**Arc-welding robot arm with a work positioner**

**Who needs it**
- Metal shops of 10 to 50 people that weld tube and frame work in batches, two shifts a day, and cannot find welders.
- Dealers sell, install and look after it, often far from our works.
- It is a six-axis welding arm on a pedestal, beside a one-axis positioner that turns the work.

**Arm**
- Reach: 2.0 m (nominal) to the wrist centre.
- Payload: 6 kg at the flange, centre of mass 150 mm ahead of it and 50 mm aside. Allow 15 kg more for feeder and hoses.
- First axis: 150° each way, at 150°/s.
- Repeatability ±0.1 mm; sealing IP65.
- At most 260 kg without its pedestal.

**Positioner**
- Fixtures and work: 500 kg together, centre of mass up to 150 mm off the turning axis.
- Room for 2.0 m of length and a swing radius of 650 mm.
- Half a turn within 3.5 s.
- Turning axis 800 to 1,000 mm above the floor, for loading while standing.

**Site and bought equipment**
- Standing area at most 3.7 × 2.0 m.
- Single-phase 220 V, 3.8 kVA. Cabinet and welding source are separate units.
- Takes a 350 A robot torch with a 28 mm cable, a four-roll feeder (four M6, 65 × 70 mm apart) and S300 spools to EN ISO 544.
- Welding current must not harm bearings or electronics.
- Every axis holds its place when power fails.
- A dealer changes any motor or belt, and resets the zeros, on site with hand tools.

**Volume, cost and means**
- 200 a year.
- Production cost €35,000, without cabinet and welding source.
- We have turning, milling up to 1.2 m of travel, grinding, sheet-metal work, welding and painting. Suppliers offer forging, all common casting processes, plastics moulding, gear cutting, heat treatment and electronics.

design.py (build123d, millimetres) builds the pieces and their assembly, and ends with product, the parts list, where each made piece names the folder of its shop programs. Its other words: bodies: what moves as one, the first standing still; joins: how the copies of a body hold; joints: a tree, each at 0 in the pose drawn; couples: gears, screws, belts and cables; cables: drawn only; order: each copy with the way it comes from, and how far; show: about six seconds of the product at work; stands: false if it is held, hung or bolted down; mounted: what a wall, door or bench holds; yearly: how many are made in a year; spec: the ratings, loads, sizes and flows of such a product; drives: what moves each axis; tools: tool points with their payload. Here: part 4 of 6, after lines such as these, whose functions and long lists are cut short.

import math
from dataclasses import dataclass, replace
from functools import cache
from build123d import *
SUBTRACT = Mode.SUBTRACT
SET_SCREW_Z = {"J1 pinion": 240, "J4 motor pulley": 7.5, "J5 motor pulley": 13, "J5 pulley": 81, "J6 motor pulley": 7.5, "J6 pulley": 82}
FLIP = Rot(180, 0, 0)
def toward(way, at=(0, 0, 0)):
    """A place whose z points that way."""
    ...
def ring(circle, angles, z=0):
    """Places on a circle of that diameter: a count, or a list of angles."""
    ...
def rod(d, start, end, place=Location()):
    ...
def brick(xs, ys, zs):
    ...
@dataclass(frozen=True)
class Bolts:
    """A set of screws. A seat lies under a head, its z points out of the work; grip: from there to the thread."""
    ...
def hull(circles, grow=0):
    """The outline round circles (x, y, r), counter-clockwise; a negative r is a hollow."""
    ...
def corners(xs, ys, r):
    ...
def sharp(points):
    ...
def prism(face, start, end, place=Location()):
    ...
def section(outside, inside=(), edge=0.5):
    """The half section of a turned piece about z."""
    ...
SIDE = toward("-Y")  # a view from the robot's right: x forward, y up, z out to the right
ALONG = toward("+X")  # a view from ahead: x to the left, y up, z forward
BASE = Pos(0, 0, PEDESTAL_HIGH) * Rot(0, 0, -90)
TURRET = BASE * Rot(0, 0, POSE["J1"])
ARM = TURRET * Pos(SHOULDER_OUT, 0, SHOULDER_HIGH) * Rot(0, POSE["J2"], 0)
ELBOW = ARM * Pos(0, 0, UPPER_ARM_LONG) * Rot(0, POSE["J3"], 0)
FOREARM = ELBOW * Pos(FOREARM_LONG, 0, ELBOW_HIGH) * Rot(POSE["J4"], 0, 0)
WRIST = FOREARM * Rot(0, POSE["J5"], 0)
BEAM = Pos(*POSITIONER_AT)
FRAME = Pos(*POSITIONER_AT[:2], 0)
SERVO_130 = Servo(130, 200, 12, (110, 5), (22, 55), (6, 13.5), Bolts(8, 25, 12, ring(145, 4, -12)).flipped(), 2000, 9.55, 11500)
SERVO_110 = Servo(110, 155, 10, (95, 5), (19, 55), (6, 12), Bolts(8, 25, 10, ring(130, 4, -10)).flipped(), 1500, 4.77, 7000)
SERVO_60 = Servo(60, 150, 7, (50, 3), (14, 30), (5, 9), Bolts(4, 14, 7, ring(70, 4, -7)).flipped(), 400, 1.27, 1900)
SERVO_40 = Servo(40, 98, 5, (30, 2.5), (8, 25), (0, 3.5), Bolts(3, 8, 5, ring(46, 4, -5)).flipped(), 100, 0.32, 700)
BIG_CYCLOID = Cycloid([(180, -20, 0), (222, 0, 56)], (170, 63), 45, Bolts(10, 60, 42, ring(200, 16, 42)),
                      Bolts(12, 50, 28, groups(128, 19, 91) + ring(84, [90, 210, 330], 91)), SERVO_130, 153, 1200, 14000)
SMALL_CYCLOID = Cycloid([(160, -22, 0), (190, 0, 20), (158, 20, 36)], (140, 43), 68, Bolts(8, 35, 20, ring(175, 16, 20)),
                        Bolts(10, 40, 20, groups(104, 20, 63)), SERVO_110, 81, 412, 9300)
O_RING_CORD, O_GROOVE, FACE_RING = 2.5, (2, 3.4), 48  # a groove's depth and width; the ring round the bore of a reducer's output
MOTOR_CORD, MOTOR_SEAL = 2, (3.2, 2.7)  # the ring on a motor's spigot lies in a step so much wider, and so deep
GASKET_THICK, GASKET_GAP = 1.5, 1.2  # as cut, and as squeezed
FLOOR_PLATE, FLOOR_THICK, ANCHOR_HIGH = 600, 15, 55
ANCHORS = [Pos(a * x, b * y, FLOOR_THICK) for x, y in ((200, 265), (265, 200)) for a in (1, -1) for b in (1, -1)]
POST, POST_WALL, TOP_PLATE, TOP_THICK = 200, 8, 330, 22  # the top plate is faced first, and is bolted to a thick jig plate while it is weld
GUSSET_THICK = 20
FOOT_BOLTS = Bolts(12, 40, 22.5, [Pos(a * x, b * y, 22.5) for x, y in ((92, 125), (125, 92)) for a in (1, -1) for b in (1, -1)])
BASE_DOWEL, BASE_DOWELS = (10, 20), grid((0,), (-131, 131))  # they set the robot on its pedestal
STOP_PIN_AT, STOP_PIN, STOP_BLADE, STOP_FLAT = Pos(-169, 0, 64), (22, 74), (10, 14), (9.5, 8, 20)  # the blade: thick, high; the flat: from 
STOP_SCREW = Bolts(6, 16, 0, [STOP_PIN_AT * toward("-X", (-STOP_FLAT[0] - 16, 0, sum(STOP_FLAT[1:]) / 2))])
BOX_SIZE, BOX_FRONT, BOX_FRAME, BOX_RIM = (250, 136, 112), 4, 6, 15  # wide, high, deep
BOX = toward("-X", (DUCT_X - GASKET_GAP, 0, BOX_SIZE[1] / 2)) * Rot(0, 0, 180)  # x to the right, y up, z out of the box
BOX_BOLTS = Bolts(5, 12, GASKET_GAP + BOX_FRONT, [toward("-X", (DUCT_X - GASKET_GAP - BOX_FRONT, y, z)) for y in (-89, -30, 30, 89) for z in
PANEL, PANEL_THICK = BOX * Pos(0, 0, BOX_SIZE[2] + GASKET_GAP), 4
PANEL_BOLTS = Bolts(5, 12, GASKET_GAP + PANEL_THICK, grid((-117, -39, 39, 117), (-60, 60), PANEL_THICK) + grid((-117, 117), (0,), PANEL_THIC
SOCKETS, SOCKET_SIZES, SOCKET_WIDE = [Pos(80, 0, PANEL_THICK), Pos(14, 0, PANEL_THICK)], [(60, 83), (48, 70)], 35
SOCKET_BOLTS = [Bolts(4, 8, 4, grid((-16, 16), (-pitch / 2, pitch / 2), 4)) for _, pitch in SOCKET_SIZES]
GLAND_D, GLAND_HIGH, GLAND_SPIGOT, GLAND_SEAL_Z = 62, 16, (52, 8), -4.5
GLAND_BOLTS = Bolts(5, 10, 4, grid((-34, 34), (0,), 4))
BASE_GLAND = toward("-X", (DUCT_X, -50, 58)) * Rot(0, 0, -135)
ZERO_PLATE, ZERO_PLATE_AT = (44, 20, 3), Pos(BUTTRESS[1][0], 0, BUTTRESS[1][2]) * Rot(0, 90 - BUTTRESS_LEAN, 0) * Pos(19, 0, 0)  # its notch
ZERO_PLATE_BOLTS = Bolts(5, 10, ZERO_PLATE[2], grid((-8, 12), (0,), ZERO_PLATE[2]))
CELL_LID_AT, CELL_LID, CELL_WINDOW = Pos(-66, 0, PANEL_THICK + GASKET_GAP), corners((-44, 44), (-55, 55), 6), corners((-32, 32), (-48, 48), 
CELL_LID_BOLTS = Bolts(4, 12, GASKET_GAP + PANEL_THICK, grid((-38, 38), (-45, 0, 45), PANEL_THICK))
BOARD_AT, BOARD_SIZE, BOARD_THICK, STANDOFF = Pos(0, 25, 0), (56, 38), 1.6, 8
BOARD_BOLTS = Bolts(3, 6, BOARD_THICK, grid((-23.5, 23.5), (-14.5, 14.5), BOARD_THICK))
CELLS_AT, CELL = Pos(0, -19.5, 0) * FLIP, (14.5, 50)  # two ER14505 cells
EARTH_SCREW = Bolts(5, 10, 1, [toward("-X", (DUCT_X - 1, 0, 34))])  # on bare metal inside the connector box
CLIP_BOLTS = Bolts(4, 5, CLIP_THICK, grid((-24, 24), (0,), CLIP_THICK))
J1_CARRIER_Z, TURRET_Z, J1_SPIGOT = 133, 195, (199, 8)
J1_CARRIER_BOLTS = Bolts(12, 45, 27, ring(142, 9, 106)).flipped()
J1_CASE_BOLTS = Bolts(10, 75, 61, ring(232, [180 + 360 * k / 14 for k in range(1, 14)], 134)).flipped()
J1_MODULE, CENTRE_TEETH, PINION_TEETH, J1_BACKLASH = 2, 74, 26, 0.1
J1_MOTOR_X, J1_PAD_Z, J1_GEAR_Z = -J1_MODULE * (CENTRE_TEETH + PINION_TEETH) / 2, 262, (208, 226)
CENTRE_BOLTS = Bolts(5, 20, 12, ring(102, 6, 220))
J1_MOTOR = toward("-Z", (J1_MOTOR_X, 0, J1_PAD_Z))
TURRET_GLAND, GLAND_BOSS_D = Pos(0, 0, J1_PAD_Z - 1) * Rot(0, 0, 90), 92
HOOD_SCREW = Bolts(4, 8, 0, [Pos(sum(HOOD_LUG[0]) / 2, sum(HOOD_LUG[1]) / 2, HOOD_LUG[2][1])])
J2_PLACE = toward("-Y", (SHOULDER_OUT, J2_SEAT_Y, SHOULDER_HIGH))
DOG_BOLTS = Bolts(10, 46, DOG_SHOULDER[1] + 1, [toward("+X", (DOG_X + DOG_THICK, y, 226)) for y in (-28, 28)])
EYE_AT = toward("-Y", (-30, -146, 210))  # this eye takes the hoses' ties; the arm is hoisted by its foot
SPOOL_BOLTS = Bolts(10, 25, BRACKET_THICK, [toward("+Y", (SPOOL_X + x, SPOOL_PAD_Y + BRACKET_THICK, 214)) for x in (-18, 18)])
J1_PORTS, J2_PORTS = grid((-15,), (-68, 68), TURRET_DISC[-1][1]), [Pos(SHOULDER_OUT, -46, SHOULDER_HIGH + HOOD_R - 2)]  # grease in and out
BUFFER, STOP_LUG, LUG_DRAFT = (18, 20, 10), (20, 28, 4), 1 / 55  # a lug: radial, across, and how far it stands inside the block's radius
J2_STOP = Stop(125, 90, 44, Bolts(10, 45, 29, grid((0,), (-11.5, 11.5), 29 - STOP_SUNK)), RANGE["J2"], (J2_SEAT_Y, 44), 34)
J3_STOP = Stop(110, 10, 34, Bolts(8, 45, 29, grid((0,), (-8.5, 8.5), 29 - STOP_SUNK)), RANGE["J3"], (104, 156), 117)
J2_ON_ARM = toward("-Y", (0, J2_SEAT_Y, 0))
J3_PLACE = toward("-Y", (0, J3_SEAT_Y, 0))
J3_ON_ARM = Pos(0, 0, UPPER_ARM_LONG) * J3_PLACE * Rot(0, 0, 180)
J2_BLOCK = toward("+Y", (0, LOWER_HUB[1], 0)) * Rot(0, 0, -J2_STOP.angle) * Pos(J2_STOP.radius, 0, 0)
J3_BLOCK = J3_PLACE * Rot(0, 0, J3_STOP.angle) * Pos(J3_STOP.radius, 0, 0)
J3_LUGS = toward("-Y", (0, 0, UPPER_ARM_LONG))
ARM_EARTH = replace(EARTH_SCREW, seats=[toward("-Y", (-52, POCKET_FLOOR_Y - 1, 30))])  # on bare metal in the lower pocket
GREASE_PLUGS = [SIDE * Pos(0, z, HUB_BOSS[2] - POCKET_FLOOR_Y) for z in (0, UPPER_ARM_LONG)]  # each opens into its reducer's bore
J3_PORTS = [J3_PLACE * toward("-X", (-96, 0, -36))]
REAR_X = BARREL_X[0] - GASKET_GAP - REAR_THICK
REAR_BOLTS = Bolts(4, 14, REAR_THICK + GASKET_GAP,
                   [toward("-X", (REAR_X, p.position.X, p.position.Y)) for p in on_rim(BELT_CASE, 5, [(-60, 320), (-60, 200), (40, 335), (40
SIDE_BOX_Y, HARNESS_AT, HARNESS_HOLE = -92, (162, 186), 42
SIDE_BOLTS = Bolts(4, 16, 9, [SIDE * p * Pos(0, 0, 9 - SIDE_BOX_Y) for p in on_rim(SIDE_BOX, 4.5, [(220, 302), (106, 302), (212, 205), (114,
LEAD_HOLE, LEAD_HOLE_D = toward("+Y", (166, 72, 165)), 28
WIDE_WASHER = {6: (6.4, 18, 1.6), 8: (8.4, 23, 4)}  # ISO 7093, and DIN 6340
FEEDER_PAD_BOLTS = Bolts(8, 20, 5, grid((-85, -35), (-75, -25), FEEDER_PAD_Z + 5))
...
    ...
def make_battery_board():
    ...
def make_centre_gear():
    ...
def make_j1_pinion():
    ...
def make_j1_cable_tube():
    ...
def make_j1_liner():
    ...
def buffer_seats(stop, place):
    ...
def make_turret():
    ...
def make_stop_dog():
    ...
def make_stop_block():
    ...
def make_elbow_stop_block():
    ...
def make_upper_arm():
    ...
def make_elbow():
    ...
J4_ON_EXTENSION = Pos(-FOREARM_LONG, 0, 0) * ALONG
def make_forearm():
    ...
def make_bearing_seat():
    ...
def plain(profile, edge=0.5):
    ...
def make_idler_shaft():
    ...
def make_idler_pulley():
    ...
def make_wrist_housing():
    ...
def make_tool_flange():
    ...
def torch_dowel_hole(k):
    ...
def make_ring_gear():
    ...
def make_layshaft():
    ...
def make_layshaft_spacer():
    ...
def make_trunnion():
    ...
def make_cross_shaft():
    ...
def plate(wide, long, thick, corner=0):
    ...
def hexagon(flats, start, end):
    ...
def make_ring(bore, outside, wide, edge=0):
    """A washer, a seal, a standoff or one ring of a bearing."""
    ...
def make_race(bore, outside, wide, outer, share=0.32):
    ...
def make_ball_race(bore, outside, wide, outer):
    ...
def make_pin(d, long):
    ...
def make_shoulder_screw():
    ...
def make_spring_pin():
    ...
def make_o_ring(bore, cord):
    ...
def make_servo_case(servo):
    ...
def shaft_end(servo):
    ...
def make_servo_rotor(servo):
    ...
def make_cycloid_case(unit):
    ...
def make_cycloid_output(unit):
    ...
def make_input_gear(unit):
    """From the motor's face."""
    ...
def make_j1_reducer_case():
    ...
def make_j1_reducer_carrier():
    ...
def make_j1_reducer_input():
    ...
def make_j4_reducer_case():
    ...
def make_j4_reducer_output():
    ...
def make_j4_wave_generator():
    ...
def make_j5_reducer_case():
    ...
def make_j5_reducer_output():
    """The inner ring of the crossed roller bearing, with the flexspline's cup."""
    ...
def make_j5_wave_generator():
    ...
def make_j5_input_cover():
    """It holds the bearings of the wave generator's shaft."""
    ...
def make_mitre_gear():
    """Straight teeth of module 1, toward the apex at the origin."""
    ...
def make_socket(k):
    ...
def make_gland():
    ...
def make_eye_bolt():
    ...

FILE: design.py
def make_torch_mount():
    """The collision mount; z along J6."""
    with BuildPart() as mount:
        revolve(section([(74, TORCH_X, TORCH_X + 8), (50, TORCH_X + 8, 132), (55, 132, 180), (42, 180, 232)], [(50, TORCH_X, TORCH_X + 3.5), (36, TORCH_X + 3.5, 170), (12, 170, 232)]), Axis.Z)
        add([prism(hull(corners((-22, 22), (-22, 22), 8)), 188, 226), prism(hull(corners((-8, 8), (18, 33), 3)), 138, 172)])
        add([rod(12, 170, 232), *TORCH_MOUNT_BOLTS.clearance(), torch_dowel_hole(1)], mode=SUBTRACT)
    return mount.part


def make_torch_neck():
    back = 60 * math.tan(math.radians(NECK_ANGLE / 2))
    start, end = Vector(NECK_BEND_X - back, 0, 0), (NOZZLE * Pos(back, 0, 0)).position
    with BuildPart() as neck:
        with BuildLine() as path:
            Line((258, 0, 0), start)
            TangentArc(start, end, tangent=(1, 0, 0))
            Line(end, (NOZZLE * Pos(82, 0, 0)).position)
        with BuildSketch(Plane.YZ.offset(258)):
            Circle(NECK_D / 2)
        sweep(path=path.line)
        add([rod(46, 232, 258, ALONG), prism(hull(corners((21, 36), (-11, 11), 4)), 232, 286, ALONG)])  # collar, and the gas inlet's guard
    return neck.part


def make_torch_nozzle():
    with BuildPart() as nozzle:
        revolve(sharp([(82, 0), (82, 11.5), (100, 11.5), (100, 10.5), (122, 10.5), (122, 11.5), (150, 11.5), (NOZZLE_LONG - 4, 8.5), (NOZZLE_LONG - 4, 7), (150, 7), (150, 3), (NOZZLE_LONG, 2), (NOZZLE_LONG, 0)]), Axis.X)
    return nozzle.part


def make_seam_sensor():
    xs, ys, zs = SENSOR
    with BuildPart() as sensor:
        add(prism(hull(corners(xs, ys, 7)), *zs))
        add([hexagon(16, 0, 4).moved(SENSOR_PLUG), *(rod(*step, SENSOR_PLUG) for step in ((12, 4, 7), (15, 7, 18), (11, 18, 34)))])  # socket, coupling nut and sleeve of its plug
        add([*SENSOR_BOLTS.tapped(9), *SHIELD_BOLTS.tapped(8)], mode=SUBTRACT)
    return sensor.part


def make_sensor_nose():
    (_, x), (y0, y1), (z0, z1) = SENSOR
    with BuildPart() as nose:
        add(prism(sharp([(x, y0 + 7), (x + 16, y0 + 7), (x + 16, y0 + 30), (x + 7, y1 - 7), (x, y1 - 7)]), z0 + 2, z1 - 2))
    return nose.part


def make_spool():
    start, end = SPOOL_Z
    with BuildPart() as spool:
        revolve(section([(SPOOL_D, start, start + 5), (190, start + 5, end - 5), (SPOOL_D, end - 5, end)], [(SPOOL_BORE, start, end)]), Axis.Z)
        add(rod(180, start + 5, end - 5) - rod(62, start, end) - brick((-2, 2), (-95, 95), SPOOL_Z), mode=SUBTRACT)
        add([*(rod(40, start, end, p) for p in ring(120, 4)), rod(10.5, start, end, DRIVE_PIN)], mode=SUBTRACT)
    return spool.part


def make_spool_hub():
    start = SPOOL_Z[0]
    with BuildPart() as hub:
        bore = BRAKE[0][0][0] / 2 + 0.05
        revolve(sharp([(r, 0, z) for r, z in ((bore, start - 4), (55, start - 4), (55, start), (HUB_D / 2, start), (HUB_D / 2, HUB_END - 3), (HUB_D / 2 - 2, HUB_END + 1), (bore, HUB_END + 1))]), Axis.Z)
        add(rod(9.5, start, start + 12, DRIVE_PIN))
        add(rod(RETAINER[0] + 1, RETAINER[1] - 0.5, RETAINER[2]), mode=SUBTRACT)
    return hub.part


def make_spool_nut():
    with BuildPart() as nut:
        add(rod(76, SPOOL_Z[1], HUB_END - 1))
        add([rod(HUB_D, 0, HUB_END), *(rod(16, 0, HUB_END, p) for p in ring(86, 8))], mode=SUBTRACT)
    return nut.part


def make_spool_cover(hole, deep, outlet=0):
    """A clear dish, its outer face at z = 0."""
    r = SPOOL_COVER_D / 2
    with BuildPart() as dish:
        revolve(hull([(hole / 2, 0, 0), (r - 16, 12, 12), (r, deep, 0), (r - 2.5, deep, 0), (r - 16.5, 12.5, -9.5), (hole / 2, 3, 0)]).moved(SIDE), Axis.Z)
        if outlet:
            add(rod(outlet, r - 20, r + 5, WIRE_OUTLET), mode=SUBTRACT)
    return dish.part


def make_flange_bearing():
    with BuildPart() as housing:
        add([plate(143, 143, 16, 16), Solid.make_cone(56, 50, 24, Plane.XY.offset(16))])
        add([rod(63, -1, 45), *(rod(16, -20, 0, s) for s in TAIL_BOLTS.seats)], mode=SUBTRACT)
    return housing.part


INSERT_SCREW = Bolts(8, 8, 1.7, [toward("+X", (33, 0, 47.5))])


def make_bearing_insert():
    with BuildPart() as insert:
        add(make_ring(50, 62.6, 52, 0.5).moved(Pos(0, 0, 3)))
        add(rod(8, -12, 0, INSERT_SCREW.seats[0]), mode=SUBTRACT)
    return insert.part


def make_cable_lug():
    with BuildPart() as lug_:
        add([prism(hull([(0, 0, 9), (24, 0, 8)]), -3, 0), rod(14, 22, 46, toward("+X", (0, 0, 4)))])
        add(rod(8.4, -4, 1), mode=SUBTRACT)
    return lug_.part


def make_earth_terminal():
    with BuildPart() as terminal:
        add([prism(hull([(0, 0, 5), (12, 0, 2.5)]), -1, 0), rod(5, 10, 20, toward("+X", (0, 0, 1.5)))])
        add(rod(5.3, -2, 1), mode=SUBTRACT)
    return terminal.part


def make_plug(d, long):
    """On a cable's end: its sleeve, its grip and its pin."""
    return plain(([(0.6 * d, 0, 0.3 * long), (d, 0.3 * long, 0.8 * long), (0.4 * d, 0.8 * long, long)], []), 1)


def make_toggle_base():
    with BuildPart() as base:
        add(plate(42, 48, 3, 4))
        add([prism(hull([(-20, 3, 0), (20, 3, 0), (*TOGGLE_PIVOT, 9), (*HANDLE_PIVOT, 8)]), y, y + 3, SIDE) for y in (-9.2, 6.2)])
        add([rod(6, -9, 9, SIDE * Pos(*p, 0)) for p in (TOGGLE_PIVOT, HANDLE_PIVOT)])
        add(TOGGLE_BOLTS.clearance(), mode=SUBTRACT)
    return base.part


def make_toggle_arm():
    with BuildPart() as arm:
        add([prism(hull(corners((-7, TOGGLE_REACH), (-7, 7), 5)), -6, 6, SIDE), *(rod(17, -14, 0, s) for s in SPINDLE_HOLES.seats)])
        add([rod(6.1, -8, 8, SIDE), *SPINDLE_HOLES.tapped(14)], mode=SUBTRACT)
    return arm.part


def make_toggle_handle():
    with BuildPart() as handle:
        add(prism(hull([(0, 0, 7), (-62, 0, 5)]), -6, 6, SIDE) & brick((-55, 10), (-9, 9), (-9, 9)))
        add(rod(6.1, -8, 8, SIDE), mode=SUBTRACT)
    return handle.part


def make_toggle_grip():
    with BuildPart() as grip:
        add(prism(hull([(-55, -9, 0), (-55, 9, 0), (-98, 30, -20), (-126, 13, 9), (-97, 12, 21)]), -8, 8, SIDE))
    return grip.part


# ================================================================ Where each copy lies, in the order of assembly
COPIES, PIECES, JOINS = {}, {}, []


def way(place, name="+Z"):
    return [round(v, 6) for v in (place * toward(name)).z_axis.direction]


def point(place, *at):
    return [round(v, 3) for v in (place * Pos(*at or (0, 0, 0))).position]


def lay(piece, body, *places):
    """Enters copies of a piece, and gives their names."""
    known = COPIES.setdefault(piece, [])
    known += [(body, p) for p in places]
    return [f"{piece}-{k + 1}" for k in range(len(known) - len(places), len(known))]


def put(names, place=None, toward_="+Z", travel=100):
    return [{"put": names, **({"from": way(place, toward_), "travel": travel} if place is not None else {})}]


def group(name, steps, place, toward_, travel):
    return [{"group": name, "steps": steps}, *put(["@" + name], place, toward_, travel)]


def wound(names):
    return [{"put": names, "in_place": "wound"}]


def join(kind, first, *others):
    JOINS.extend([a, b, kind] for a in first for names in others for b in names)
    return first


def standard(kind, code, size, body, places):
    PIECES[f"{kind} {size}"] = {"bought": f"{code} {size}"}
    return lay(f"{kind} {size}", body, *places)


def screws(bolts, body, place, kind="Screw", further=2, singly=False):
    steps = {}
    for k, s in enumerate(bolts.seats):
        name = standard(kind, {"Screw": "ISO4762", "Bolt": "ISO4017", "Set screw": "ISO4026", "Stud": "ROD"}[kind], f"M{bolts.m}x{bolts.length}", body, [place * s])
        steps.setdefault((k * singly, *way(place * s)), []).extend(name)
    return [{"put": names, "from": out, "travel": bolts.length + further} for (_, *out), names in steps.items()]


def set_screw(hub, m, long, tip, body, place, further=2):
    return screws(Bolts(m, long, 0, [toward("+X", (tip + long, 0, SET_SCREW_Z[hub]))]), body, place, "Set screw", further)


def covered(which, kind, body, place, toward_):
    return [step for name in (f"{which} gasket", f"{which} {kind}") for step in put(lay(name, body, place), place, toward_, 30)]


def pinned_mitre(body, place, shaft, travel=20):
    gear, across = lay("Mitre gear", body, place), place * CROSS_PIN_AT
    pin = lay("Spring pin", body, across * Pos(0, 0, -CROSS_PIN[1] / 2))
    return put(gear, place, "-Z", travel) + put(join("press", pin, gear, shaft), across, "+Z", 20)


def o_ring(bore, cord, body, place):
    PIECES[f"O-ring {bore}"] = {"bought": f"ORING {bore}x{cord}"}
    return wound(lay(f"O-ring {bore}", body, place))


def motor_seal(unit, body, place):
    return o_ring(unit.spigot[0], MOTOR_CORD, body, place * Pos(0, 0, MOTOR_SEAL[1] / 2))


def gland(body, place):
    steps = put(lay("Harness gland", body, place)) + o_ring(GLAND_SPIGOT[0] - 2 * O_GROOVE[0], O_RING_CORD, body, place * Pos(0, 0, GLAND_SEAL_Z))
    return group(f"gland on {body}", steps, place, "+Z", 30) + screws(GLAND_BOLTS, body, place)


def wide_washers(bolts, body, place):
    return put(lay(f"Wide washer M{bolts.m}", body, *(place * s * Pos(0, 0, -WIDE_WASHER[bolts.m][2]) for s in bolts.seats)), place * bolts.seats[0], "+Z", 15)


def grease_plugs(seats, body, place):
    return screws(Bolts(10, 10, 0, seats), body, place, "Set screw")


def bearing(size, inner_body, outer_body, place, shaft, housing):
    """A ring with no shaft or housing named is a sliding fit."""
    inner, outer = lay(f"Bearing {size} inner ring", inner_body, place), lay(f"Bearing {size} outer ring", outer_body, place)
    return join("press", inner, shaft) + join("press", outer, housing)


def screwed(piece, bolts, body, place, travel=30, further=2):
    return put(lay(piece, body, place), place, "+Z", travel) + screws(bolts, body, place, further=further)


def glued(piece, body, places, to):
    return [step for p in places for step in put(join("glue", lay(piece, body, p), [to]), p, "+Z", 15)]


def dowels(size, body, places, pressed_in):
    return join("press", standard("Dowel", "ISO2338", "x".join(map(str, size)), body, [p * Pos(0, 0, -size[1] / 2) for p in places]), pressed_in)


def servo(unit, case_body, rotor_body, place, phase=0):
    return lay(f"Servo {unit.frame} case", case_body, place) + lay(f"Servo {unit.frame} rotor", rotor_body, place * Rot(0, 0, phase))


def cycloid(unit, size, axis, case_body, output_body, place, motor_turn=0):
    """The reducer from its output's side, then the motor with the input gear from the other."""
    motor, rotor = place * Pos(0, 0, -unit.motor_back) * Rot(0, 0, motor_turn), f"{axis} rotor"
    reducer = lay(f"{size} reducer case", case_body, place) + lay(f"{size} reducer output", output_body, OUTPUTS.get(axis, place))
    seals = (o_ring(unit.case[0][0] - 2 * O_GROOVE[0], O_RING_CORD, case_body, place * Pos(0, 0, unit.case[0][1] / 2))
             + o_ring(FACE_RING, O_RING_CORD, output_body, place * Pos(0, 0, unit.output[1] - O_GROOVE[0] + O_RING_CORD / 2)))
    MOTORS[axis], gear = servo(unit.servo, case_body, rotor, motor), lay(f"{size} input gear", rotor, motor)
    UNITS[axis], MOTOR_AT[axis] = gear + reducer[1:], motor
    return (group(f"{axis} reducer", put(reducer) + seals, place, "+Z", 90) + screws(unit.case_bolts, case_body, place, further=25),
            put(MOTORS[axis]) + motor_seal(unit.servo, case_body, motor) + put(gear, motor, "+Z", 60) + screws(shaft_end(unit.servo), rotor, motor), motor)


MOTORS, MOTOR_AT, UNITS, WORLD = {}, {}, {}, Location()

OUTPUTS = {"J2": ARM * J2_ON_ARM, "J3": ARM * J3_ON_ARM}


def anchored(seats, thick):
    """Studs in the floor, through so thick a plate, with their washers and nuts."""
    return (put(lay("Anchor stud", "ground", *(s * Pos(0, 0, -thick) for s in seats)), WORLD, "+Z", 30)
            + put(standard("Washer", "ISO7089", "M12", "ground", seats), WORLD, "+Z", 50)
            + put(standard("Nut", "ISO4032", "M12", "ground", [s * Pos(0, 0, 2.5) for s in seats]), WORLD, "+Z", 50))


def pedestal_steps():
    floor, post, top = lay("Floor plate", "ground", WORLD), lay("Post", "ground", Pos(0, 0, FLOOR_THICK)), lay("Top plate", "ground", BASE)
    gussets = lay("Gusset", "ground", *(Rot(0, 0, a) * toward("-Y", (POST / 2, GUSSET_THICK / 2, FLOOR_THICK)) for a in range(0, 360, 90)))
    join("weld", post, floor, top, gussets), join("weld", floor, gussets)  # MAG fillets
    return (put(floor) + put(post, WORLD) + put(gussets, WORLD, "+Z", 500) + put(top, WORLD) + put(dowels(BASE_DOWEL, "ground", [BASE * p for p in BASE_DOWELS], top), WORLD, "+Z", 20)
            + anchored(ANCHORS, FLOOR_THICK))


def j1_steps():
    turret, base, gear = lay("Turret", "turret", TURRET), lay("Base", "ground", BASE), lay("Centre gear", "J1 centre gear", TURRET)
    case, carrier, sun = lay("J1 reducer case", "turret", TURRET), lay("J1 reducer carrier", "ground", BASE), lay("J1 reducer input", "J1 centre gear", TURRET)
    reducer = (put(case + carrier + sun) + o_ring(J1_SPIGOT[0] - 2 * O_GROOVE[0], O_RING_CORD, "turret", TURRET * Pos(0, 0, TURRET_Z + 4)) + put(gear, TURRET)
               + screws(CENTRE_BOLTS, "J1 centre gear", TURRET) + put(bearing(6816, "J1 centre gear", "turret", TURRET * Pos(0, 0, 230), gear, []), TURRET, "+Z", 20))
    tube = join("press", lay("J1 cable tube", "ground", BASE), carrier)
    shoulder = (put(turret) + put(join("press", lay("J1 lip seal", "turret", TURRET * Pos(0, 0, 241)), turret), TURRET, "-Z", 70)
                + group("J1 reducer", reducer, TURRET, "-Z", 70) + screws(J1_CASE_BOLTS, "turret", TURRET)
                + group("base", put(base) + put(lay("Stop pin", "ground", BASE * STOP_PIN_AT), BASE, "+Z", 60) + screws(STOP_SCREW, "ground", BASE, "Set screw", 8), BASE, "-Z", 80)
                + screws(J1_CARRIER_BOLTS, "ground", BASE) + group("cable tube", put(tube) + put(join("press", lay("J1 liner", "ground", BASE), tube), BASE, "+Z", 140), BASE, "-Z", 280))
    motor, phase = TURRET * J1_MOTOR, 180 / PINION_TEETH
    MOTORS["J1"], MOTOR_AT["J1"], UNITS["J1"] = servo(SERVO_130, "turret", "J1 rotor", motor, -phase), motor, sun + carrier
    pinion = TURRET * Pos(J1_MOTOR_X, 0, 0) * Rot(0, 0, phase)
    drive = (put(MOTORS["J1"]) + motor_seal(SERVO_130, "turret", motor) + put(lay("J1 pinion", "J1 rotor", pinion), TURRET, "-Z", 60)
             + set_screw("J1 pinion", 6, 6, SERVO_130.key[1], "J1 rotor", pinion))
    return (group("shoulder", shoulder, BASE, "+Z", 100) + [step for s in FOOT_BOLTS.seats for step in put(standard("Washer", "ISO7089", "M12", "ground", [BASE * s * Pos(0, 0, -2.5)]), BASE, "+Z", 20)]
            + screws(FOOT_BOLTS, "ground", BASE, "Bolt", singly=True) + gland("turret", TURRET * TURRET_GLAND)
            + screwed("Zero plate", ZERO_PLATE_BOLTS, "ground", BASE * ZERO_PLATE_AT, 10) + glued("Stop buffer", "turret", buffer_seats(J2_STOP, TURRET * J2_PLACE), "Turret-1")
            + screws(HOOD_SCREW, "turret", TURRET) + group("J1 motor", drive, TURRET, "+Z", 100) + screws(SERVO_130.bolts, "turret", motor)
            + grease_plugs(J1_PORTS + J2_PORTS, "turret", TURRET) + put(lay("Stop dog", "turret", TURRET), TURRET, "+X", 30) + put(lay("Shoulder screw", "turret", *DOG_BOLTS.moved(TURRET).seats), TURRET, "+X", 50)
            + put(lay("Eye bolt", "turret", TURRET * EYE_AT), TURRET * EYE_AT, "+Z", 30))


def cell_lid_steps(at):
    lid, board = lay("Cell lid", "ground", at), at * BOARD_AT * FLIP * Pos(0, 0, STANDOFF - PANEL_THICK)
    posts = standard("Standoff", "STANDOFF", f"M3x{STANDOFF}", "ground", [board * s * Pos(0, 0, -BOARD_THICK - STANDOFF) for s in BOARD_BOLTS.seats])
    cells = lay("Lithium cell", "ground", *(at * CELLS_AT * toward("+Y", (s * (CELL[0] / 2 + 0.05), -CELL[1] / 2, GASKET_GAP + CELL[0] / 2)) for s in (1, -1)))
    clip = lay("Cell clip", "ground", at * CELLS_AT)
    steps = (put(lid) + put(join("press", posts, lid), at, "+Z", 15) + put(lay("Battery board", "ground", board), board, "+Z", 20) + screws(BOARD_BOLTS, "ground", board)
             + put(join("glue", lay("Cell pad", "ground", at * CELLS_AT), lid), at, "-Z", 20) + put(cells[:1], at, "-Z", 20) + put(cells[1:], at, "-Z", 20)
             + put(join("clamp", clip, cells), at, "-Z", 30) + screws(CLIP_BOLTS, "ground", at * CELLS_AT))
    return put(lay("Cell gasket", "ground", at), at, "+Z", 20) + group("cell lid", steps, at, "+Z", 50) + screws(CELL_LID_BOLTS, "ground", at)


def panel_steps():
    panel = BASE * PANEL
    earth = put(lay("Earth terminal", "ground", BASE * EARTH_SCREW.seats[0]), panel, "+Z", 20) + screws(EARTH_SCREW, "ground", BASE)
    front, shells, frame = lay("Box front", "ground", BASE), lay("Box shell", "ground", BASE * BOX, BASE * BOX * Rot(0, 0, 180)), lay("Box frame", "ground", panel)
    join("weld", shells, front, frame), join("weld", shells[:1], shells[1:])  # TIG, tight all round
    box = put(front) + put(shells[:1], panel, "+Z", 20) + put(shells[1:], panel, "+Y", 80) + put(frame, panel, "+Z", 20)
    plate_ = put(lay("Connector plate", "ground", panel)) + [step for name, s, bolts in zip(("Socket", "Encoder socket"), SOCKETS, SOCKET_BOLTS) for step in screwed(name, bolts, "ground", panel * s, 40)]
    return (earth + gland("ground", BASE * BASE_GLAND) + put(lay("Box gasket", "ground", BASE), panel, "+Z", 30) + group("connector box", box, panel, "+Z", 30) + screws(BOX_BOLTS, "ground", BASE, further=BOX_SIZE[2])
            + put(lay("Gasket", "ground", panel), panel, "+Z", 20) + group("connector plate", plate_, panel, "+Z", 50) + screws(PANEL_BOLTS, "ground", panel) + cell_lid_steps(panel * CELL_LID_AT))


def arm_steps():
    reducer, drive, motor = cycloid(BIG_CYCLOID, "Large", "J2", "turret", "upper arm", TURRET * J2_PLACE)
    arm = (put(lay("Upper arm", "upper arm", ARM)) + screwed("Stop block", J2_STOP.bolts, "upper arm", ARM * J2_BLOCK) + glued("Stop buffer", "upper arm", buffer_seats(J3_STOP, ARM * J3_LUGS), "Upper arm-1")
           + put(lay("Earth terminal", "upper arm", ARM * ARM_EARTH.seats[0]), ARM, "-Y", 60) + screws(ARM_EARTH, "upper arm", ARM, further=50)
           + grease_plugs(GREASE_PLUGS, "upper arm", ARM))
    return (reducer + group("J2 motor", drive, motor, "-Z", 180) + screws(SERVO_130.bolts, "turret", motor)
            + group("upper arm", arm, ARM, "-Y", 80) + screws(BIG_CYCLOID.output_bolts, "upper arm", OUTPUTS["J2"]))


def elbow_steps():
    reducer, drive, motor = cycloid(SMALL_CYCLOID, "Small", "J3", "elbow", "upper arm", ELBOW * J3_PLACE, -90)
    j4 = ELBOW * J4_PLACE
    wave = lay("J4 reducer case", "elbow", j4) + lay("J4 reducer output", "forearm", FOREARM * J4_ON_EXTENSION) + lay("J4 wave generator", "J4 input", j4)
    UNITS["J4"] = [wave[2], wave[1]]
    elbow = (put(lay("Elbow", "elbow", ELBOW)) + reducer + group("J3 motor", drive, motor, "-Z", 110) + screws(SERVO_110.bolts, "elbow", motor)
             + screwed("Elbow stop block", J3_STOP.bolts, "elbow", ELBOW * J3_BLOCK, 50) + glued("Zero tab", "elbow", [ELBOW * J4_TAB * Rot(0, 0, 180)], "Elbow-1")
             + put(wave, j4, "+Z", 140) + screws(J4_CASE_BOLTS, "elbow", j4)
             + put(join("press", lay("Guide tube", "forearm", j4), wave[1:2]), j4, "+Z", 190) + grease_plugs(J3_PORTS, "elbow", ELBOW))
    return group("elbow", elbow, ELBOW, "+Y", 80) + screws(SMALL_CYCLOID.output_bolts, "upper arm", OUTPUTS["J3"])


def wrist_steps():
    j6, lay_ = WRIST * ALONG, WRIST * LAY
    housing, flange, shaft = lay("Wrist housing", "wrist", WRIST), lay("Tool flange", "flange", j6), lay("Layshaft", "J6 layshaft", lay_ * LAY_PHASE)
    layshaft = (put(shaft) + put(bearing(6000, "J6 layshaft", "wrist", lay_ * Pos(0, 0, 40), shaft, housing), lay_, "-Z", 45) + put(lay("Layshaft spacer", "J6 layshaft", lay_), lay_, "-Z", 40)
                + put(bearing(6000, "J6 layshaft", "wrist", lay_ * Pos(0, 0, 20), shaft, housing), lay_, "-Z", 30)
                + pinned_mitre("J6 layshaft", lay_, shaft))
    rollers = j6 * Pos(0, 0, ROLLER_BEARING[2])
    output = (put(flange) + put(join("press", lay("Crossed roller inner ring", "flange", rollers), flange) + lay("Crossed roller outer ring", "wrist", rollers), j6, "-Z", 45)
              + put(lay("Scissor gear", "flange", j6 * Rot(0, 0, -SCISSOR_TURN)), j6, "-Z", 30)
              + put(lay("Gear spring", "flange", *(j6 * p * toward("+Y", (0, -GEAR_SPRING[2] / 2, 0)) for p in GEAR_SPRINGS)), j6, "-Z", 30)
              + put(join("press", lay("Ring gear", "flange", j6 * Rot(0, 0, SCISSOR_TURN)), flange), j6, "-Z", 30)
              + put(join("press", lay("Coiled pin", "flange", *(j6 * p * Pos(0, 0, -GEAR_PIN[1] / 2) for p in GEAR_PINS)), ["Ring gear-1"]), j6, "-Z", 25))
    cap = lay("Wrist cap", "wrist", j6)
    return (put(housing) + put(bearing(688, "J6 cross shaft", "wrist", WRIST * SIDE * Pos(0, 0, INNER_BEARING_Y), [], housing), WRIST * SIDE, "+Z", 45)
            + put(lay("Layshaft shim", "wrist", lay_ * Pos(0, 0, LAY_FLOOR_X - SHIM)), lay_, "-Z", 85) + screws(J6_PORTS, "wrist", WRIST, "Set screw")
            + group("layshaft", layshaft, lay_, "-Z", 110) + put(join("press", lay("Sealing cap", "wrist", lay_ * Pos(0, 0, -29)), housing), lay_, "-Z", 15)
            + put(join("press", lay("Rear lip seal", "wrist", j6 * Pos(0, 0, REAR_SEAL_X)), housing), j6, "+Z", 50) + group("tool flange", output, j6, "+Z", 50)
            + group("wrist cap", put(cap) + put(join("press", lay("Front lip seal", "wrist", j6 * Pos(0, 0, 85)), cap), j6, "+Z", 15), j6, "+Z", 35) + screws(CAP_BOLTS, "wrist", j6))


def wrist_motor_steps(axis, place, pulley_name):
    rotor = f"{axis} rotor"
    MOTORS[axis], MOTOR_AT[axis] = servo(SERVO_40, "forearm", rotor, place), place
    steps = (put(lay("Wrist motor plate", "forearm", place)) + put(MOTORS[axis], place, "-Z", 35) + screws(SERVO_40.bolts, "forearm", place)
             + put(lay(pulley_name, rotor, place), place, "+Z", 30) + set_screw(pulley_name, 3, 5, SERVO_40.key[1], rotor, place))
    return group(f"{axis} motor", steps, place, "+Z", 130) + screws(PLATE_BOLTS, "forearm", place)


def forearm_steps():
    forearm, left, right, idler = lay("Forearm", "forearm", FOREARM), FOREARM * LEFT, WRIST * SIDE, FOREARM * IDLER
    wave = lay("J5 reducer case", "forearm", left) + lay("J5 reducer output", "wrist", WRIST * LEFT) + lay("J5 wave generator", "J5 input", left)
    UNITS["J5"] = [wave[2], wave[1]]
    keyed = right * MITRE_PHASE
    trunnion, cross = lay("Trunnion", "wrist", right), lay("Cross shaft", "J6 cross shaft", keyed)
    shim_z = MITRE_BACK - LAYSHAFT_Y
    shaft_steps = put(cross) + pinned_mitre("J6 cross shaft", keyed * Pos(0, 0, -LAYSHAFT_Y), cross, 40) + put(lay("Mitre shim", "J6 cross shaft", right * Pos(0, 0, shim_z)), right, "+Z", 35)
    cartridge = (put(trunnion) + put(bearing(6809, "wrist", "forearm", right * Pos(0, 0, FORK_HALF), trunnion, []), right, "-Z", 20)
                 + put(bearing(608, "J6 cross shaft", "wrist", right * Pos(0, 0, shim_z + SHIM), cross, trunnion), right, "-Z", 20) + group("cross shaft", shaft_steps, right, "-Z", 45)
                 + put(join("press", lay("Cross shaft seal", "wrist", right * Pos(0, 0, TRUNNION[1][-1][1])), trunnion), right, "+Z", 25))
    block, shaft = lay("Bearing seat", "forearm", idler), lay("Idler shaft", "J6 idler", idler)
    idler_steps = (put(block) + put(bearing(608, "J6 idler", "forearm", idler * Pos(0, 0, SEAT_BOSS[1][0][1]), shaft, block), idler, "-Z", 15)
                   + put(bearing(608, "J6 idler", "forearm", idler * Pos(0, 0, SEAT_BOSS[1][2][1]), shaft, block), idler, "+Z", 15) + put(shaft, idler, "-Z", 65)
                   + put(join("press", lay("Idler pulley", "J6 idler", idler), shaft), idler, "+Z", 35))
    steps = (put(forearm) + [step for bolts in WALL_PLUGS.values() for step in screws(bolts, "forearm", FOREARM, "Set screw", 25)]
             + glued("Zero tab", "forearm", [FOREARM * J5_TAB * Rot(0, 0, 180)], "Forearm-1") + group("wrist", wrist_steps(), FOREARM, "+X", 140)
             + put(wave[:2], left, "+Z", 55) + screws(J5_CASE_BOLTS, "forearm", left) + screws(J5_OUTPUT_BOLTS, "wrist", WRIST * LEFT, further=20)
             + put(wave[2:] + lay("J5 input cover", "forearm", left), left, "+Z", 30) + screws(J5_COVER_BOLTS, "forearm", left)
             + group("trunnion", cartridge, right, "+Z", 60) + screws(TRUNNION_BOLTS, "wrist", right)
             + put(lay("Key", "J6 cross shaft", keyed), keyed, "+X", 10) + put(lay("J6 pulley", "J6 cross shaft", keyed), right, "+Z", 25)
             + set_screw("J6 pulley", 4, 4, 4, "J6 cross shaft", keyed * Rot(0, 0, 90), 26)
             + put(lay("J5 pulley", "J5 input", left), left, "+Z", 25) + set_screw("J5 pulley", 3, 5, J5_FLAT, "J5 input", left, 12)
             + wrist_motor_steps("J5", FOREARM * J5_MOTOR, "J5 motor pulley") + wrist_motor_steps("J6", FOREARM * J6_MOTOR, "J6 motor pulley")
             + group("bearing seat", idler_steps, idler, "+Z", 60) + screws(IDLER_BOLTS, "forearm", idler) + screwed("Plug block", PLUG_BLOCK_BOLTS, "forearm", FOREARM * FOREARM_PLUGS)
             + wound(lay("J5 belt", "forearm", FOREARM * SIDE)) + wound(lay("J6 wrist belt", "forearm", FOREARM * SIDE)) + wound(lay("J6 motor belt", "forearm", FOREARM * SIDE))
             + covered("Left", "cover", "forearm", FOREARM, "+Y") + screws(COVER_BOLTS[1], "forearm", FOREARM)
             + covered("Right", "cover", "forearm", FOREARM, "-Y") + screws(COVER_BOLTS[-1], "forearm", FOREARM)
             + put(dowels(DOWEL, "forearm", [FOREARM * p for p in DOWELS], forearm), FOREARM, "-X", 15)
             + put(lay("Extension", "forearm", FOREARM), FOREARM, "-X", 30) + screws(JOINT_BOLTS, "forearm", FOREARM) + glued("Zero tab", "forearm", [FOREARM * EXTENSION_TAB], "Extension-1"))
    return group("forearm", steps, FOREARM, "+X", 60) + screws(J4_OUTPUT_BOLTS, "forearm", FOREARM * J4_ON_EXTENSION)


def j4_steps():
    j4, motor = ELBOW * J4_PLACE, ELBOW * J4_MOTOR
    MOTORS["J4"], MOTOR_AT["J4"] = servo(SERVO_60, "elbow", "J4 rotor", motor), motor
    drive = put(MOTORS["J4"]) + put(lay("J4 motor pulley", "J4 rotor", motor), motor, "+Z", 35) + set_screw("J4 motor pulley", 4, 4, SERVO_60.key[1], "J4 rotor", motor)
    leads = join("press", lay("Lead grommet", "elbow", ELBOW * LEAD_HOLE), ["Elbow-1"])
    grommet = join("press", lay("Harness grommet", "elbow", ELBOW * SIDE * Pos(*HARNESS_AT, 34 - SIDE_BOX_Y)), ["Side cover-1"])
    holder = lay("Seal holder", "elbow", j4)
    sealed = put(holder) + put(join("press", lay("J4 lip seal", "elbow", j4 * Pos(0, 0, REAR_X - J4_SEAL[2])), holder), j4, "+Z", 15)
    return (put(lay("J4 pulley", "J4 input", j4), j4, "-Z", 50) + put(lay("Belt flange", "J4 input", j4), j4, "-Z", 20) + screws(J4_PULLEY_BOLTS, "J4 input", j4)
            + put(lay("J4 motor plate", "elbow", motor), motor, "+Z", 45) + screws(J4_PLATE_BOLTS, "elbow", motor)
            + group("J4 motor", drive, motor, "-Z", 50) + screws(SERVO_60.bolts, "elbow", motor, further=150) + wound(lay("J4 belt", "elbow", ELBOW * ALONG))
            + screws(JACK_SCREW, "elbow", ELBOW)
            + covered("Rear", "plate", "elbow", ELBOW, "-X") + screws(REAR_BOLTS, "elbow", ELBOW) + group("seal holder", sealed, j4, "-Z", 25) + screws(SEAL_HOLDER_BOLTS, "elbow", j4)
            + screwed("Plug block", PLUG_BLOCK_BOLTS, "elbow", ELBOW * ELBOW_PLUGS)
            + covered("Side", "cover", "elbow", ELBOW, "-Y") + screws(SIDE_BOLTS, "elbow", ELBOW) + put(grommet, ELBOW, "-Y", 30) + put(leads, ELBOW, "+Y", 15))


def welding_gear_steps():
    nozzle, spool, j6 = WRIST * NOZZLE, TURRET * SPOOL, WRIST * ALONG
    torch = lay("Torch mount", "flange", WRIST * ALONG) + lay("Torch neck", "flange", WRIST) + lay("Torch nut", "flange", WRIST * ALONG * Pos(0, 0, 258)) + lay("Torch nozzle", "flange", nozzle)
    halves = lay("Sensor clamp", "flange", WRIST) + lay("Clamp cap", "flange", WRIST)
    join("clamp", halves, ["Torch neck-1"])
    sensor = put(lay("Seam sensor", "flange", nozzle) + lay("Sensor nose", "flange", nozzle)) + put(lay("Spatter shield", "flange", nozzle), nozzle, "-Y", 20) + screws(SHIELD_BOLTS, "flange", nozzle)
    return (put(lay("Feeder bracket", "elbow", ELBOW), ELBOW, "+Z", 30) + screws(FEEDER_PAD_BOLTS, "elbow", ELBOW)
            + put(lay("Feeder insulator", "elbow", ELBOW), ELBOW, "+Z", 30) + put(lay("Wire feeder", "elbow", ELBOW), ELBOW, "+Z", 60)
            + put(lay("Insulating bush", "elbow", *(ELBOW * s * Pos(0, 0, -WIDE_WASHER[6][2]) for s in FEEDER_BOLTS.seats)), ELBOW, "-Z", 15)
            + wide_washers(FEEDER_BOLTS, "elbow", ELBOW) + screws(FEEDER_BOLTS, "elbow", ELBOW)
            + put(dowels(TORCH_DOWEL, "flange", [j6 * TORCH_DOWELS[0]], ["Tool flange-1"]), j6, "+Z", 15) + screwed("Torch insulator", TORCH_BOLTS, "flange", j6)
            + put(dowels(TORCH_DOWEL, "flange", [j6 * TORCH_DOWELS[1]], ["Torch insulator-1"]), j6, "+Z", 15)
            + put(torch, WRIST, "+X", 30) + screws(TORCH_MOUNT_BOLTS, "flange", j6, singly=True)
            + put(halves[:1], WRIST, "+Z", 30) + put(halves[1:], WRIST, "-Z", 20) + screws(CLAMP_BOLTS, "flange", WRIST)
            + put(lay("Sensor bracket", "flange", nozzle), nozzle, "+Y", 30) + screws(SWIVEL_BOLTS, "flange", WRIST)
            + group("sensor", sensor, nozzle, "+Y", 90) + screws(SENSOR_BOLTS, "flange", nozzle)
            + group("spool holder", put(lay("Spool bracket", "turret", TURRET)) + put(lay("Spool cover back", "turret", spool), spool, "+Z", 20)
                    + put(lay("Spool spindle", "turret", spool), spool, "+Z", 70) + screws(SPINDLE_BOLT, "turret", spool), spool, "+Z", 40)
            + screws(SPOOL_BOLTS, "turret", TURRET) + put(lay("Spool brake", "turret", spool) + lay("Spool hub", "spool", spool), spool, "+Z", 130)
            + screws(SPOOL_STUD, "turret", spool, "Stud") + put(lay("Spool retainer", "turret", spool), spool, "+Z", 40)
            + put(lay("Wire spool", "spool", spool) + lay("Welding wire", "spool", spool * Pos(0, 0, SPOOL_Z[0] + 5)), spool, "+Z", 130) + put(lay("Spool nut", "spool", spool), spool, "+Z", 20)
            + put(lay("Spool cover lid", "turret", spool * Pos(0, 0, SPOOL_COVER_WIDE) * FLIP), spool, "+Z", 80)
            + put(standard("Knurled nut", "DIN466", "M8", "turret", [spool * Pos(0, 0, SPOOL_COVER_WIDE)]), spool, "+Z", 25))


ENDS = (Location(), Rot(0, 0, 180))  # headstock, tailstock


def frame_steps():
    level, z = Pos(0, 0, RAIL[1] / 2), RAIL[1]
    rails = lay("Frame rail", "ground", *(FRAME * e * level * toward("-Y", ((FRAME_WIDE - RAIL[0]) / 2, 0, 0)) for e in ENDS))
    ends = lay("Frame end", "ground", *(FRAME * e * level * toward("+X", (0, (FRAME_LONG - RAIL[0]) / 2, 0)) for e in ENDS))
    members = lay("Cross member", "ground", *(FRAME * level * toward("+X", (0, y, 0)) for y in CROSS_MEMBERS))
    feet = lay("Foot plate", "ground", *(FRAME * e * Pos(0, (FRAME_LONG - FOOT_PLATE[1]) / 2, z) for e in ENDS))
    decks = lay("Deck", "ground", *(FRAME * e * Pos(0, (FRAME_LONG / 2 - FOOT_PLATE[1]) / 2, z) for e in ENDS))
    join("weld", rails, ends, members, feet, decks)  # MAG; the decks are stitched
    steps = put(rails) + put(members, WORLD, "+Z", 150) + put(ends, WORLD, "+Z", 150) + put(feet, WORLD, "+Z", 30) + put(decks[:1], WORLD, "+Z", 30) + put(decks[1:], WORLD, "+Z", 30)
    for end, face, foot in zip(ENDS, ("Head plate", "Tail plate"), feet):
        shell, face, top = lay("Column shell", "ground", FRAME * end), lay(face, "ground", FRAME * end), lay("Column top", "ground", FRAME * end * Pos(0, 0, COLUMN_Z[1]))
        join("weld", shell, [foot], face, top), join("weld", face, [foot], top)
        steps += put(shell, WORLD, "+Z", 50) + put(face, FRAME * end, "-Y", 50) + put(top, WORLD, "+Z", 30)
    for end, tube in zip(ENDS, ends):
        brackets = lay("Anchor bracket", "ground", *(FRAME * end * Pos(x, 0, 0) for x in ANCHOR_BRACKET_X))
        join("weld", brackets, [tube])
        steps += put(brackets, FRAME * end, "+Y", 30)
    seats = [FRAME * end * Pos(x, ANCHOR_BRACKET_HOLE[1], ANCHOR_BRACKET.thick) for end in ENDS for x in ANCHOR_BRACKET_X]
    return group("positioner frame", steps, WORLD, "+Z", 50) + anchored(seats, ANCHOR_BRACKET.thick)


def cradle_steps(end):
    plate_, shelf = lay("Cradle plate", "beam", BEAM * end), lay("Cradle shelf", "beam", BEAM * end)
    return put(join("weld", plate_, shelf)) + put(shelf, WORLD, "+Z", 30)

def stock_steps():
    head, tail = BEAM * HEAD, BEAM * TAIL
    reducer, drive, motor = cycloid(BIG_CYCLOID, "Large", "positioner", "ground", "beam", head, 180)
    flange, spindle = lay("Tail flange", "beam", tail), lay("Tail spindle", "beam", tail)
    holder = (put(lay("Brush holder", "ground", tail)) + put(lay("Return brush", "ground", tail), tail, "+Z", 40)
              + put(lay("Brush spring", "ground", tail * toward("+Y", (0, BRUSH[1][1], sum(BRUSH[2]) / 2))), tail, "+Z", 40)
              + put(lay("Cable lug", "ground", tail * LUG_SCREW.seats[0]), tail, "-Z", 20) + screws(LUG_SCREW, "ground", tail) + put(lay("Brush plate", "ground", tail), tail, "+Z", 20))
    return (put(lay("Fitting ring", "ground", head), head, "+Z", 30) + put(lay("Reducer mount", "ground", head), head, "+Z", 30)
            + screws(MOUNT_BOLTS, "ground", head, further=15) + grease_plugs(MOUNT_PORTS, "ground", head) + reducer
            + [{"group": "positioner motor", "steps": drive}, {"put": ["@positioner motor"], "path": [[0, 130, 0], [0, 0, -10], [0, 330, 0]]}] + screws(SERVO_130.bolts, "ground", motor)
            + put(lay("Flange bearing", "ground", tail) + lay("Bearing insert", "beam", tail), tail, "+Z", 30)
            + put(standard("Washer", "ISO7089", "M12", "ground", [tail * s * Pos(0, 0, -2.5) for s in TAIL_BOLTS.seats]), tail, "+Z", 45) + screws(TAIL_BOLTS, "ground", tail, further=45)
            + group("tail spindle", put(spindle) + put(join("weld", flange, spindle), tail, "+Z", 30), tail, "+Z", 130) + screws(INSERT_SCREW, "beam", tail, "Set screw")
            + group("brush", holder, tail, "+Y", 30) + wide_washers(HOLDER_BOLTS, "ground", tail) + screws(HOLDER_BOLTS, "ground", tail)
            + [step for k, end in enumerate(ENDS) for step in group(f"cradle {k + 1}", cradle_steps(end), BEAM * end, "-Y", 40) + screws(CRADLE_BOLTS, "beam", BEAM * end * HEAD)])


def beam_steps():
    beam, half = lay("Beam", "beam", BEAM * SIDE), BEAM_SIDE / 2
    steps = put(beam)
    for end in ENDS:
        cap, pad = lay("Beam cap", "beam", BEAM * end * toward("+Y", (0, BEAM_HALF, 0))), lay("Beam pad", "beam", BEAM * end)
        gussets = lay("Beam gusset", "beam", *(BEAM * end * Pos(0, PAD_Y - 35, half) * side * toward("-Y", (half, 0, 0)) for side in ENDS))
        lugs = lay("Beam lug", "beam", *(BEAM * end * toward("+X", (half, y, 0)) for y in LUG_Y))
        join("weld", beam, cap, pad, gussets, lugs), join("weld", pad, gussets)
        steps += put(cap, BEAM * end, "+Y", 30) + put(pad, WORLD, "+Z", 30) + put(gussets, WORLD, "-Z", 170) + put(lugs, BEAM * end, "+X", 30)
    steps += put(lay("Fitting plate", "beam", *(BEAM * end for end in ENDS)), WORLD, "+Z", 30)
    return group("beam", steps, WORLD, "-Z", 220) + [step for end in ENDS for step in screws(SHELF_BOLTS, "beam", BEAM * end)]


def fixture_steps(k):
    at = BEAM * Pos(0, FIXTURES[k], 0)
    face = at * toward("-Y", (0, FIXTURE_Y, 0))
    work = face * Pos(*WORK_AT, 0)
    rail, board = lay("Fixture rail", "beam", at * toward("+X", (RAIL_X, 0, 0))), lay("Fixture plate", "beam", face)
    pad, rib = lay("Toggle pad", "beam", at * TOP_PAD), lay("Fixture rib", "beam", at * RIB)
    steps = (put(join("weld", board, rail, pad, rib)) + put(rail, at, "-Y", 30) + put(pad, at, "+Z", 30) + put(rib, at * RIB, "+Z", 30)
             + put(lay("Work locator", "beam", work), work, "+Z", 60) + screws(LOCATOR_BOLTS, "beam", work))
    steps = group(f"fixture {k + 1}", steps, at, "+X", 120) + [step for y in (0, LUG_Y[1] - LUG_Y[0]) for step in screws(LUG_BOLTS, "beam", at * toward("+X", (BEAM_SIDE / 2, y, 0)))]
    if k == 0:
        steps += put(lay("Workpiece", "work", work * Pos(0, -WORK_DROP, 0)), work, "+Z", 60)
    for side, (place, (swing, lift), bar) in enumerate(zip(TOGGLES, TOGGLE_OPEN, ("Short clamp bar", "Long clamp bar"))):
        base = at * place
        arm, handle = base * Pos(TOGGLE_PIVOT[0], 0, TOGGLE_PIVOT[1]) * Rot(0, -swing * k, 0), base * Pos(HANDLE_PIVOT[0], 0, HANDLE_PIVOT[1]) * Rot(0, lift * k, 0)
        clamp = lay("Toggle base", "beam", base) + lay("Toggle arm", "beam", arm) + lay("Toggle handle", "beam", handle) + lay("Toggle grip", "beam", handle)
        tip, long = (WORK_AT[1] - WORK_DROP + WORK_TUBE[0] / 2 - place.position.Z, 100 + 10 * k) if side == 0 else (0, 70)  # shut, its spindle bears on the tube, or on the rib
        fitted = put(lay(bar, "beam", arm * Pos(TOGGLE_REACH, 0, 7)), arm, "+Z", 20) if k else []  # the spindle's lock nut holds the bar
        fitted += put(standard("Nut", "ISO4032", "M8", "beam", [arm * Pos(TOGGLE_REACH, 0, 7 + BAR[1] * k)]), arm, "+Z", 20)
        fitted += screws(Bolts(8, long, 0, [Pos(TOGGLE_REACH, 0, tip + long - TOGGLE_PIVOT[1])]), "beam", arm, "Bolt")
        if k == side == 0:  # a second spindle bears on the tube's flank
            r = WORK_TUBE[0] / 2
            lower = r - math.sqrt(r ** 2 - (TOGGLE_REACH - INNER_REACH - 4) ** 2)
            fitted += put(standard("Nut", "ISO4032", "M8", "beam", [arm * Pos(INNER_REACH, 0, 7)]), arm, "+Z", 20)
            fitted += screws(Bolts(8, 110, 0, [Pos(INNER_REACH, 0, tip - lower + 110 - TOGGLE_PIVOT[1])]), "beam", arm, "Bolt")
        steps += group(f"toggle clamp {2 * k + side + 1}", put(clamp) + fitted, base, "+Z", 60) + screws(TOGGLE_BOLTS, "beam", base)
    return steps


def plug_steps():
    return [step for name, (d, _) in PLUGS.items() for step in put(lay(name, "ground", *(toward("+Y", (*at, d / 2)) for at in PLUGS_AT[name])), WORLD, "+Z", 40)]


ORDER = (pedestal_steps() + j1_steps() + panel_steps() + arm_steps() + elbow_steps() + forearm_steps() + j4_steps() + welding_gear_steps()
         + frame_steps() + stock_steps() + beam_steps() + fixture_steps(0) + fixture_steps(1) + plug_steps())


def copies(piece, shape):
    return [place * shape for _, place in COPIES[piece]]


def flat(place):
    return place.position.X, place.position.Z


if __name__ == "__main__":
    assembly = Compound(children=[
        *copies("Floor plate", make_floor_plate()),  # Floor plate
        *copies("Post", make_post()),  # Post
        *copies("Top plate", make_top_plate()),  # Top plate
        *copies("Gusset", make_gusset()),  # Gusset
        *copies("Dowel 10x20", make_pin(*BASE_DOWEL)),  # Dowel 10x20
        *copies("Anchor stud", make_pin(12, ANCHOR_HIGH)),  # Anchor stud
        *copies("Turret", make_turret()),  # Turret
        *copies("Base", make_base()),  # Base
        *copies("Centre gear", make_centre_gear()),  # Centre gear
        *copies("J1 reducer case", make_j1_reducer_case()),  # J1 reducer case
        *copies("J1 reducer carrier", make_j1_reducer_carrier()),  # J1 reducer carrier
        *copies("J1 reducer input", make_j1_reducer_input()),  # J1 reducer input
        *copies("O-ring 195", make_o_ring(195, O_RING_CORD)),  # O-ring 195
        *copies("Bearing 6816 inner ring", make_ball_race(80, 100, 10, False)),  # Bearing 6816 inner ring
        *copies("Bearing 6816 outer ring", make_ball_race(80, 100, 10, True)),  # Bearing 6816 outer ring
        *copies("J1 lip seal", make_ring(65, 80, 8, 0.5)),  # J1 lip seal
        *copies("Stop pin", make_stop_pin()),  # Stop pin
        *copies("J1 cable tube", make_j1_cable_tube()),  # J1 cable tube
        *copies("J1 liner", make_j1_liner()),  # J1 liner
        *copies("Servo 130 case", make_servo_case(SERVO_130)),  # Servo 130 case
        *copies("Servo 130 rotor", make_servo_rotor(SERVO_130)),  # Servo 130 rotor
        *copies("O-ring 110", make_o_ring(110, MOTOR_CORD)),  # O-ring 110
        *copies("J1 pinion", make_j1_pinion()),  # J1 pinion
        *copies("Harness gland", make_gland()),  # Harness gland
        *copies("Zero plate", make_zero_plate()),  # Zero plate
        *copies("Zero tab", make_zero_tab()),  # Zero tab
        *copies("Stop buffer", plate(*BUFFER, 1)),  # Stop buffer
        *copies("Stop dog", make_stop_dog()),  # Stop dog
        *copies("Shoulder screw", make_shoulder_screw()),  # Shoulder screw
        *copies("Eye bolt", make_eye_bolt()),  # Eye bolt
        *copies("Box gasket", make_box_gasket()),  # Box gasket
        *copies("Box front", make_box_front()),  # Box front
        *copies("Box shell", make_box_shell()),  # Box shell
        *copies("Box frame", make_box_frame()),  # Box frame
        *copies("Connector plate", make_connector_plate()),  # Connector plate
        *copies("Cell gasket", make_cell_gasket()),  # Cell gasket
        *copies("Cell lid", make_cell_lid()),  # Cell lid
        *copies("Standoff M3x8", make_ring(3, 4.2, STANDOFF)),  # Standoff M3x8
        *copies("Lithium cell", make_pin(*CELL)),  # Lithium cell
        *copies("Cell clip", make_cell_clip()),  # Cell clip
        *copies("Battery board", make_battery_board()),  # Battery board
        *copies("Cell pad", make_cell_pad()),  # Cell pad
        *copies("Socket", make_socket(0)),  # Socket
        *copies("Encoder socket", make_socket(1)),  # Encoder socket
        *copies("Earth terminal", make_earth_terminal()),  # Earth terminal
        *copies("Gasket", make_gasket()),  # Gasket
        *copies("Large reducer case", make_cycloid_case(BIG_CYCLOID)),  # Large reducer case
        *copies("Large reducer output", make_cycloid_output(BIG_CYCLOID)),  # Large reducer output
        *copies("O-ring 176", make_o_ring(176, O_RING_CORD)),  # O-ring 176
        *copies("O-ring 48", make_o_ring(48, O_RING_CORD)),  # O-ring 48
        *copies("Large input gear", make_input_gear(BIG_CYCLOID)),  # Large input gear
        *copies("Upper arm", make_upper_arm()),  # Upper arm
        *copies("Stop block", make_stop_block()),  # Stop block
        *copies("Elbow stop block", make_elbow_stop_block()),  # Elbow stop block
        *copies("Small reducer case", make_cycloid_case(SMALL_CYCLOID)),  # Small reducer case
        *copies("Small reducer output", make_cycloid_output(SMALL_CYCLOID)),  # Small reducer output
        *copies("O-ring 156", make_o_ring(156, O_RING_CORD)),  # O-ring 156
        *copies("Servo 110 case", make_servo_case(SERVO_110)),  # Servo 110 case
        *copies("Servo 110 rotor", make_servo_rotor(SERVO_110)),  # Servo 110 rotor
        *copies("Small input gear", make_input_gear(SMALL_CYCLOID)),  # Small input gear
        *copies("O-ring 95", make_o_ring(95, MOTOR_CORD)),  # O-ring 95
        *copies("J4 reducer case", make_j4_reducer_case()),  # J4 reducer case
        *copies("J4 reducer output", make_j4_reducer_output()),  # J4 reducer output
        *copies("J4 lip seal", make_ring(*J4_SEAL, 0.5)),  # J4 lip seal
        *copies("J4 wave generator", make_j4_wave_generator()),  # J4 wave generator
        *copies("Elbow", make_elbow()),  # Elbow
        *copies("Forearm", make_forearm()),  # Forearm
        *copies("J5 reducer case", make_j5_reducer_case()),  # J5 reducer case
        *copies("J5 reducer output", make_j5_reducer_output()),  # J5 reducer output
        *copies("J5 input cover", make_j5_input_cover()),  # J5 input cover
        *copies("J5 wave generator", make_j5_wave_generator()),  # J5 wave generator
        *copies("Trunnion", make_trunnion()),  # Trunnion
        *copies("Cross shaft", make_cross_shaft()),  # Cross shaft
        *copies("Cross shaft seal", make_ring(*CROSS_SEAL, 0.5)),  # Cross shaft seal
        *copies("Bearing 688 inner ring", make_race(8, 16, 5, False)),  # Bearing 688 inner ring
        *copies("Bearing 688 outer ring", make_race(8, 16, 5, True)),  # Bearing 688 outer ring
        *copies("Bearing 608 inner ring", make_race(8, 22, 7, False)),  # Bearing 608 inner ring
        *copies("Bearing 608 outer ring", make_race(8, 22, 7, True)),  # Bearing 608 outer ring
        *copies("Mitre shim", make_ring(8.1, 12, SHIM)),  # Mitre shim
        *copies("Layshaft shim", make_ring(20, 25.9, SHIM)),  # Layshaft shim
        *copies("Mitre gear", make_mitre_gear()),  # Mitre gear
        *copies("Spring pin", make_spring_pin()),  # Spring pin
        *copies("Bearing seat", make_bearing_seat()),  # Bearing seat
        *copies("Idler shaft", make_idler_shaft()),  # Idler shaft
        *copies("Idler pulley", make_idler_pulley()),  # Idler pulley
        *copies("Wrist housing", make_wrist_housing()),  # Wrist housing
        *copies("Tool flange", make_tool_flange()),  # Tool flange
        *copies("Layshaft", make_layshaft()),  # Layshaft
        *copies("Bearing 6000 inner ring", make_race(10, 26, 8, False)),  # Bearing 6000 inner ring
        *copies("Bearing 6000 outer ring", make_race(10, 26, 8, True)),  # Bearing 6000 outer ring
        *copies("Layshaft spacer", make_layshaft_spacer()),  # Layshaft spacer
        *copies("Crossed roller inner ring", make_race(*ROLLER_BEARING[:2], 13, False, 0.46)),  # Crossed roller inner ring
        *copies("Crossed roller outer ring", make_race(*ROLLER_BEARING[:2], 13, True, 0.46)),  # Crossed roller outer ring
        *copies("Ring gear", make_ring_gear()),  # Ring gear
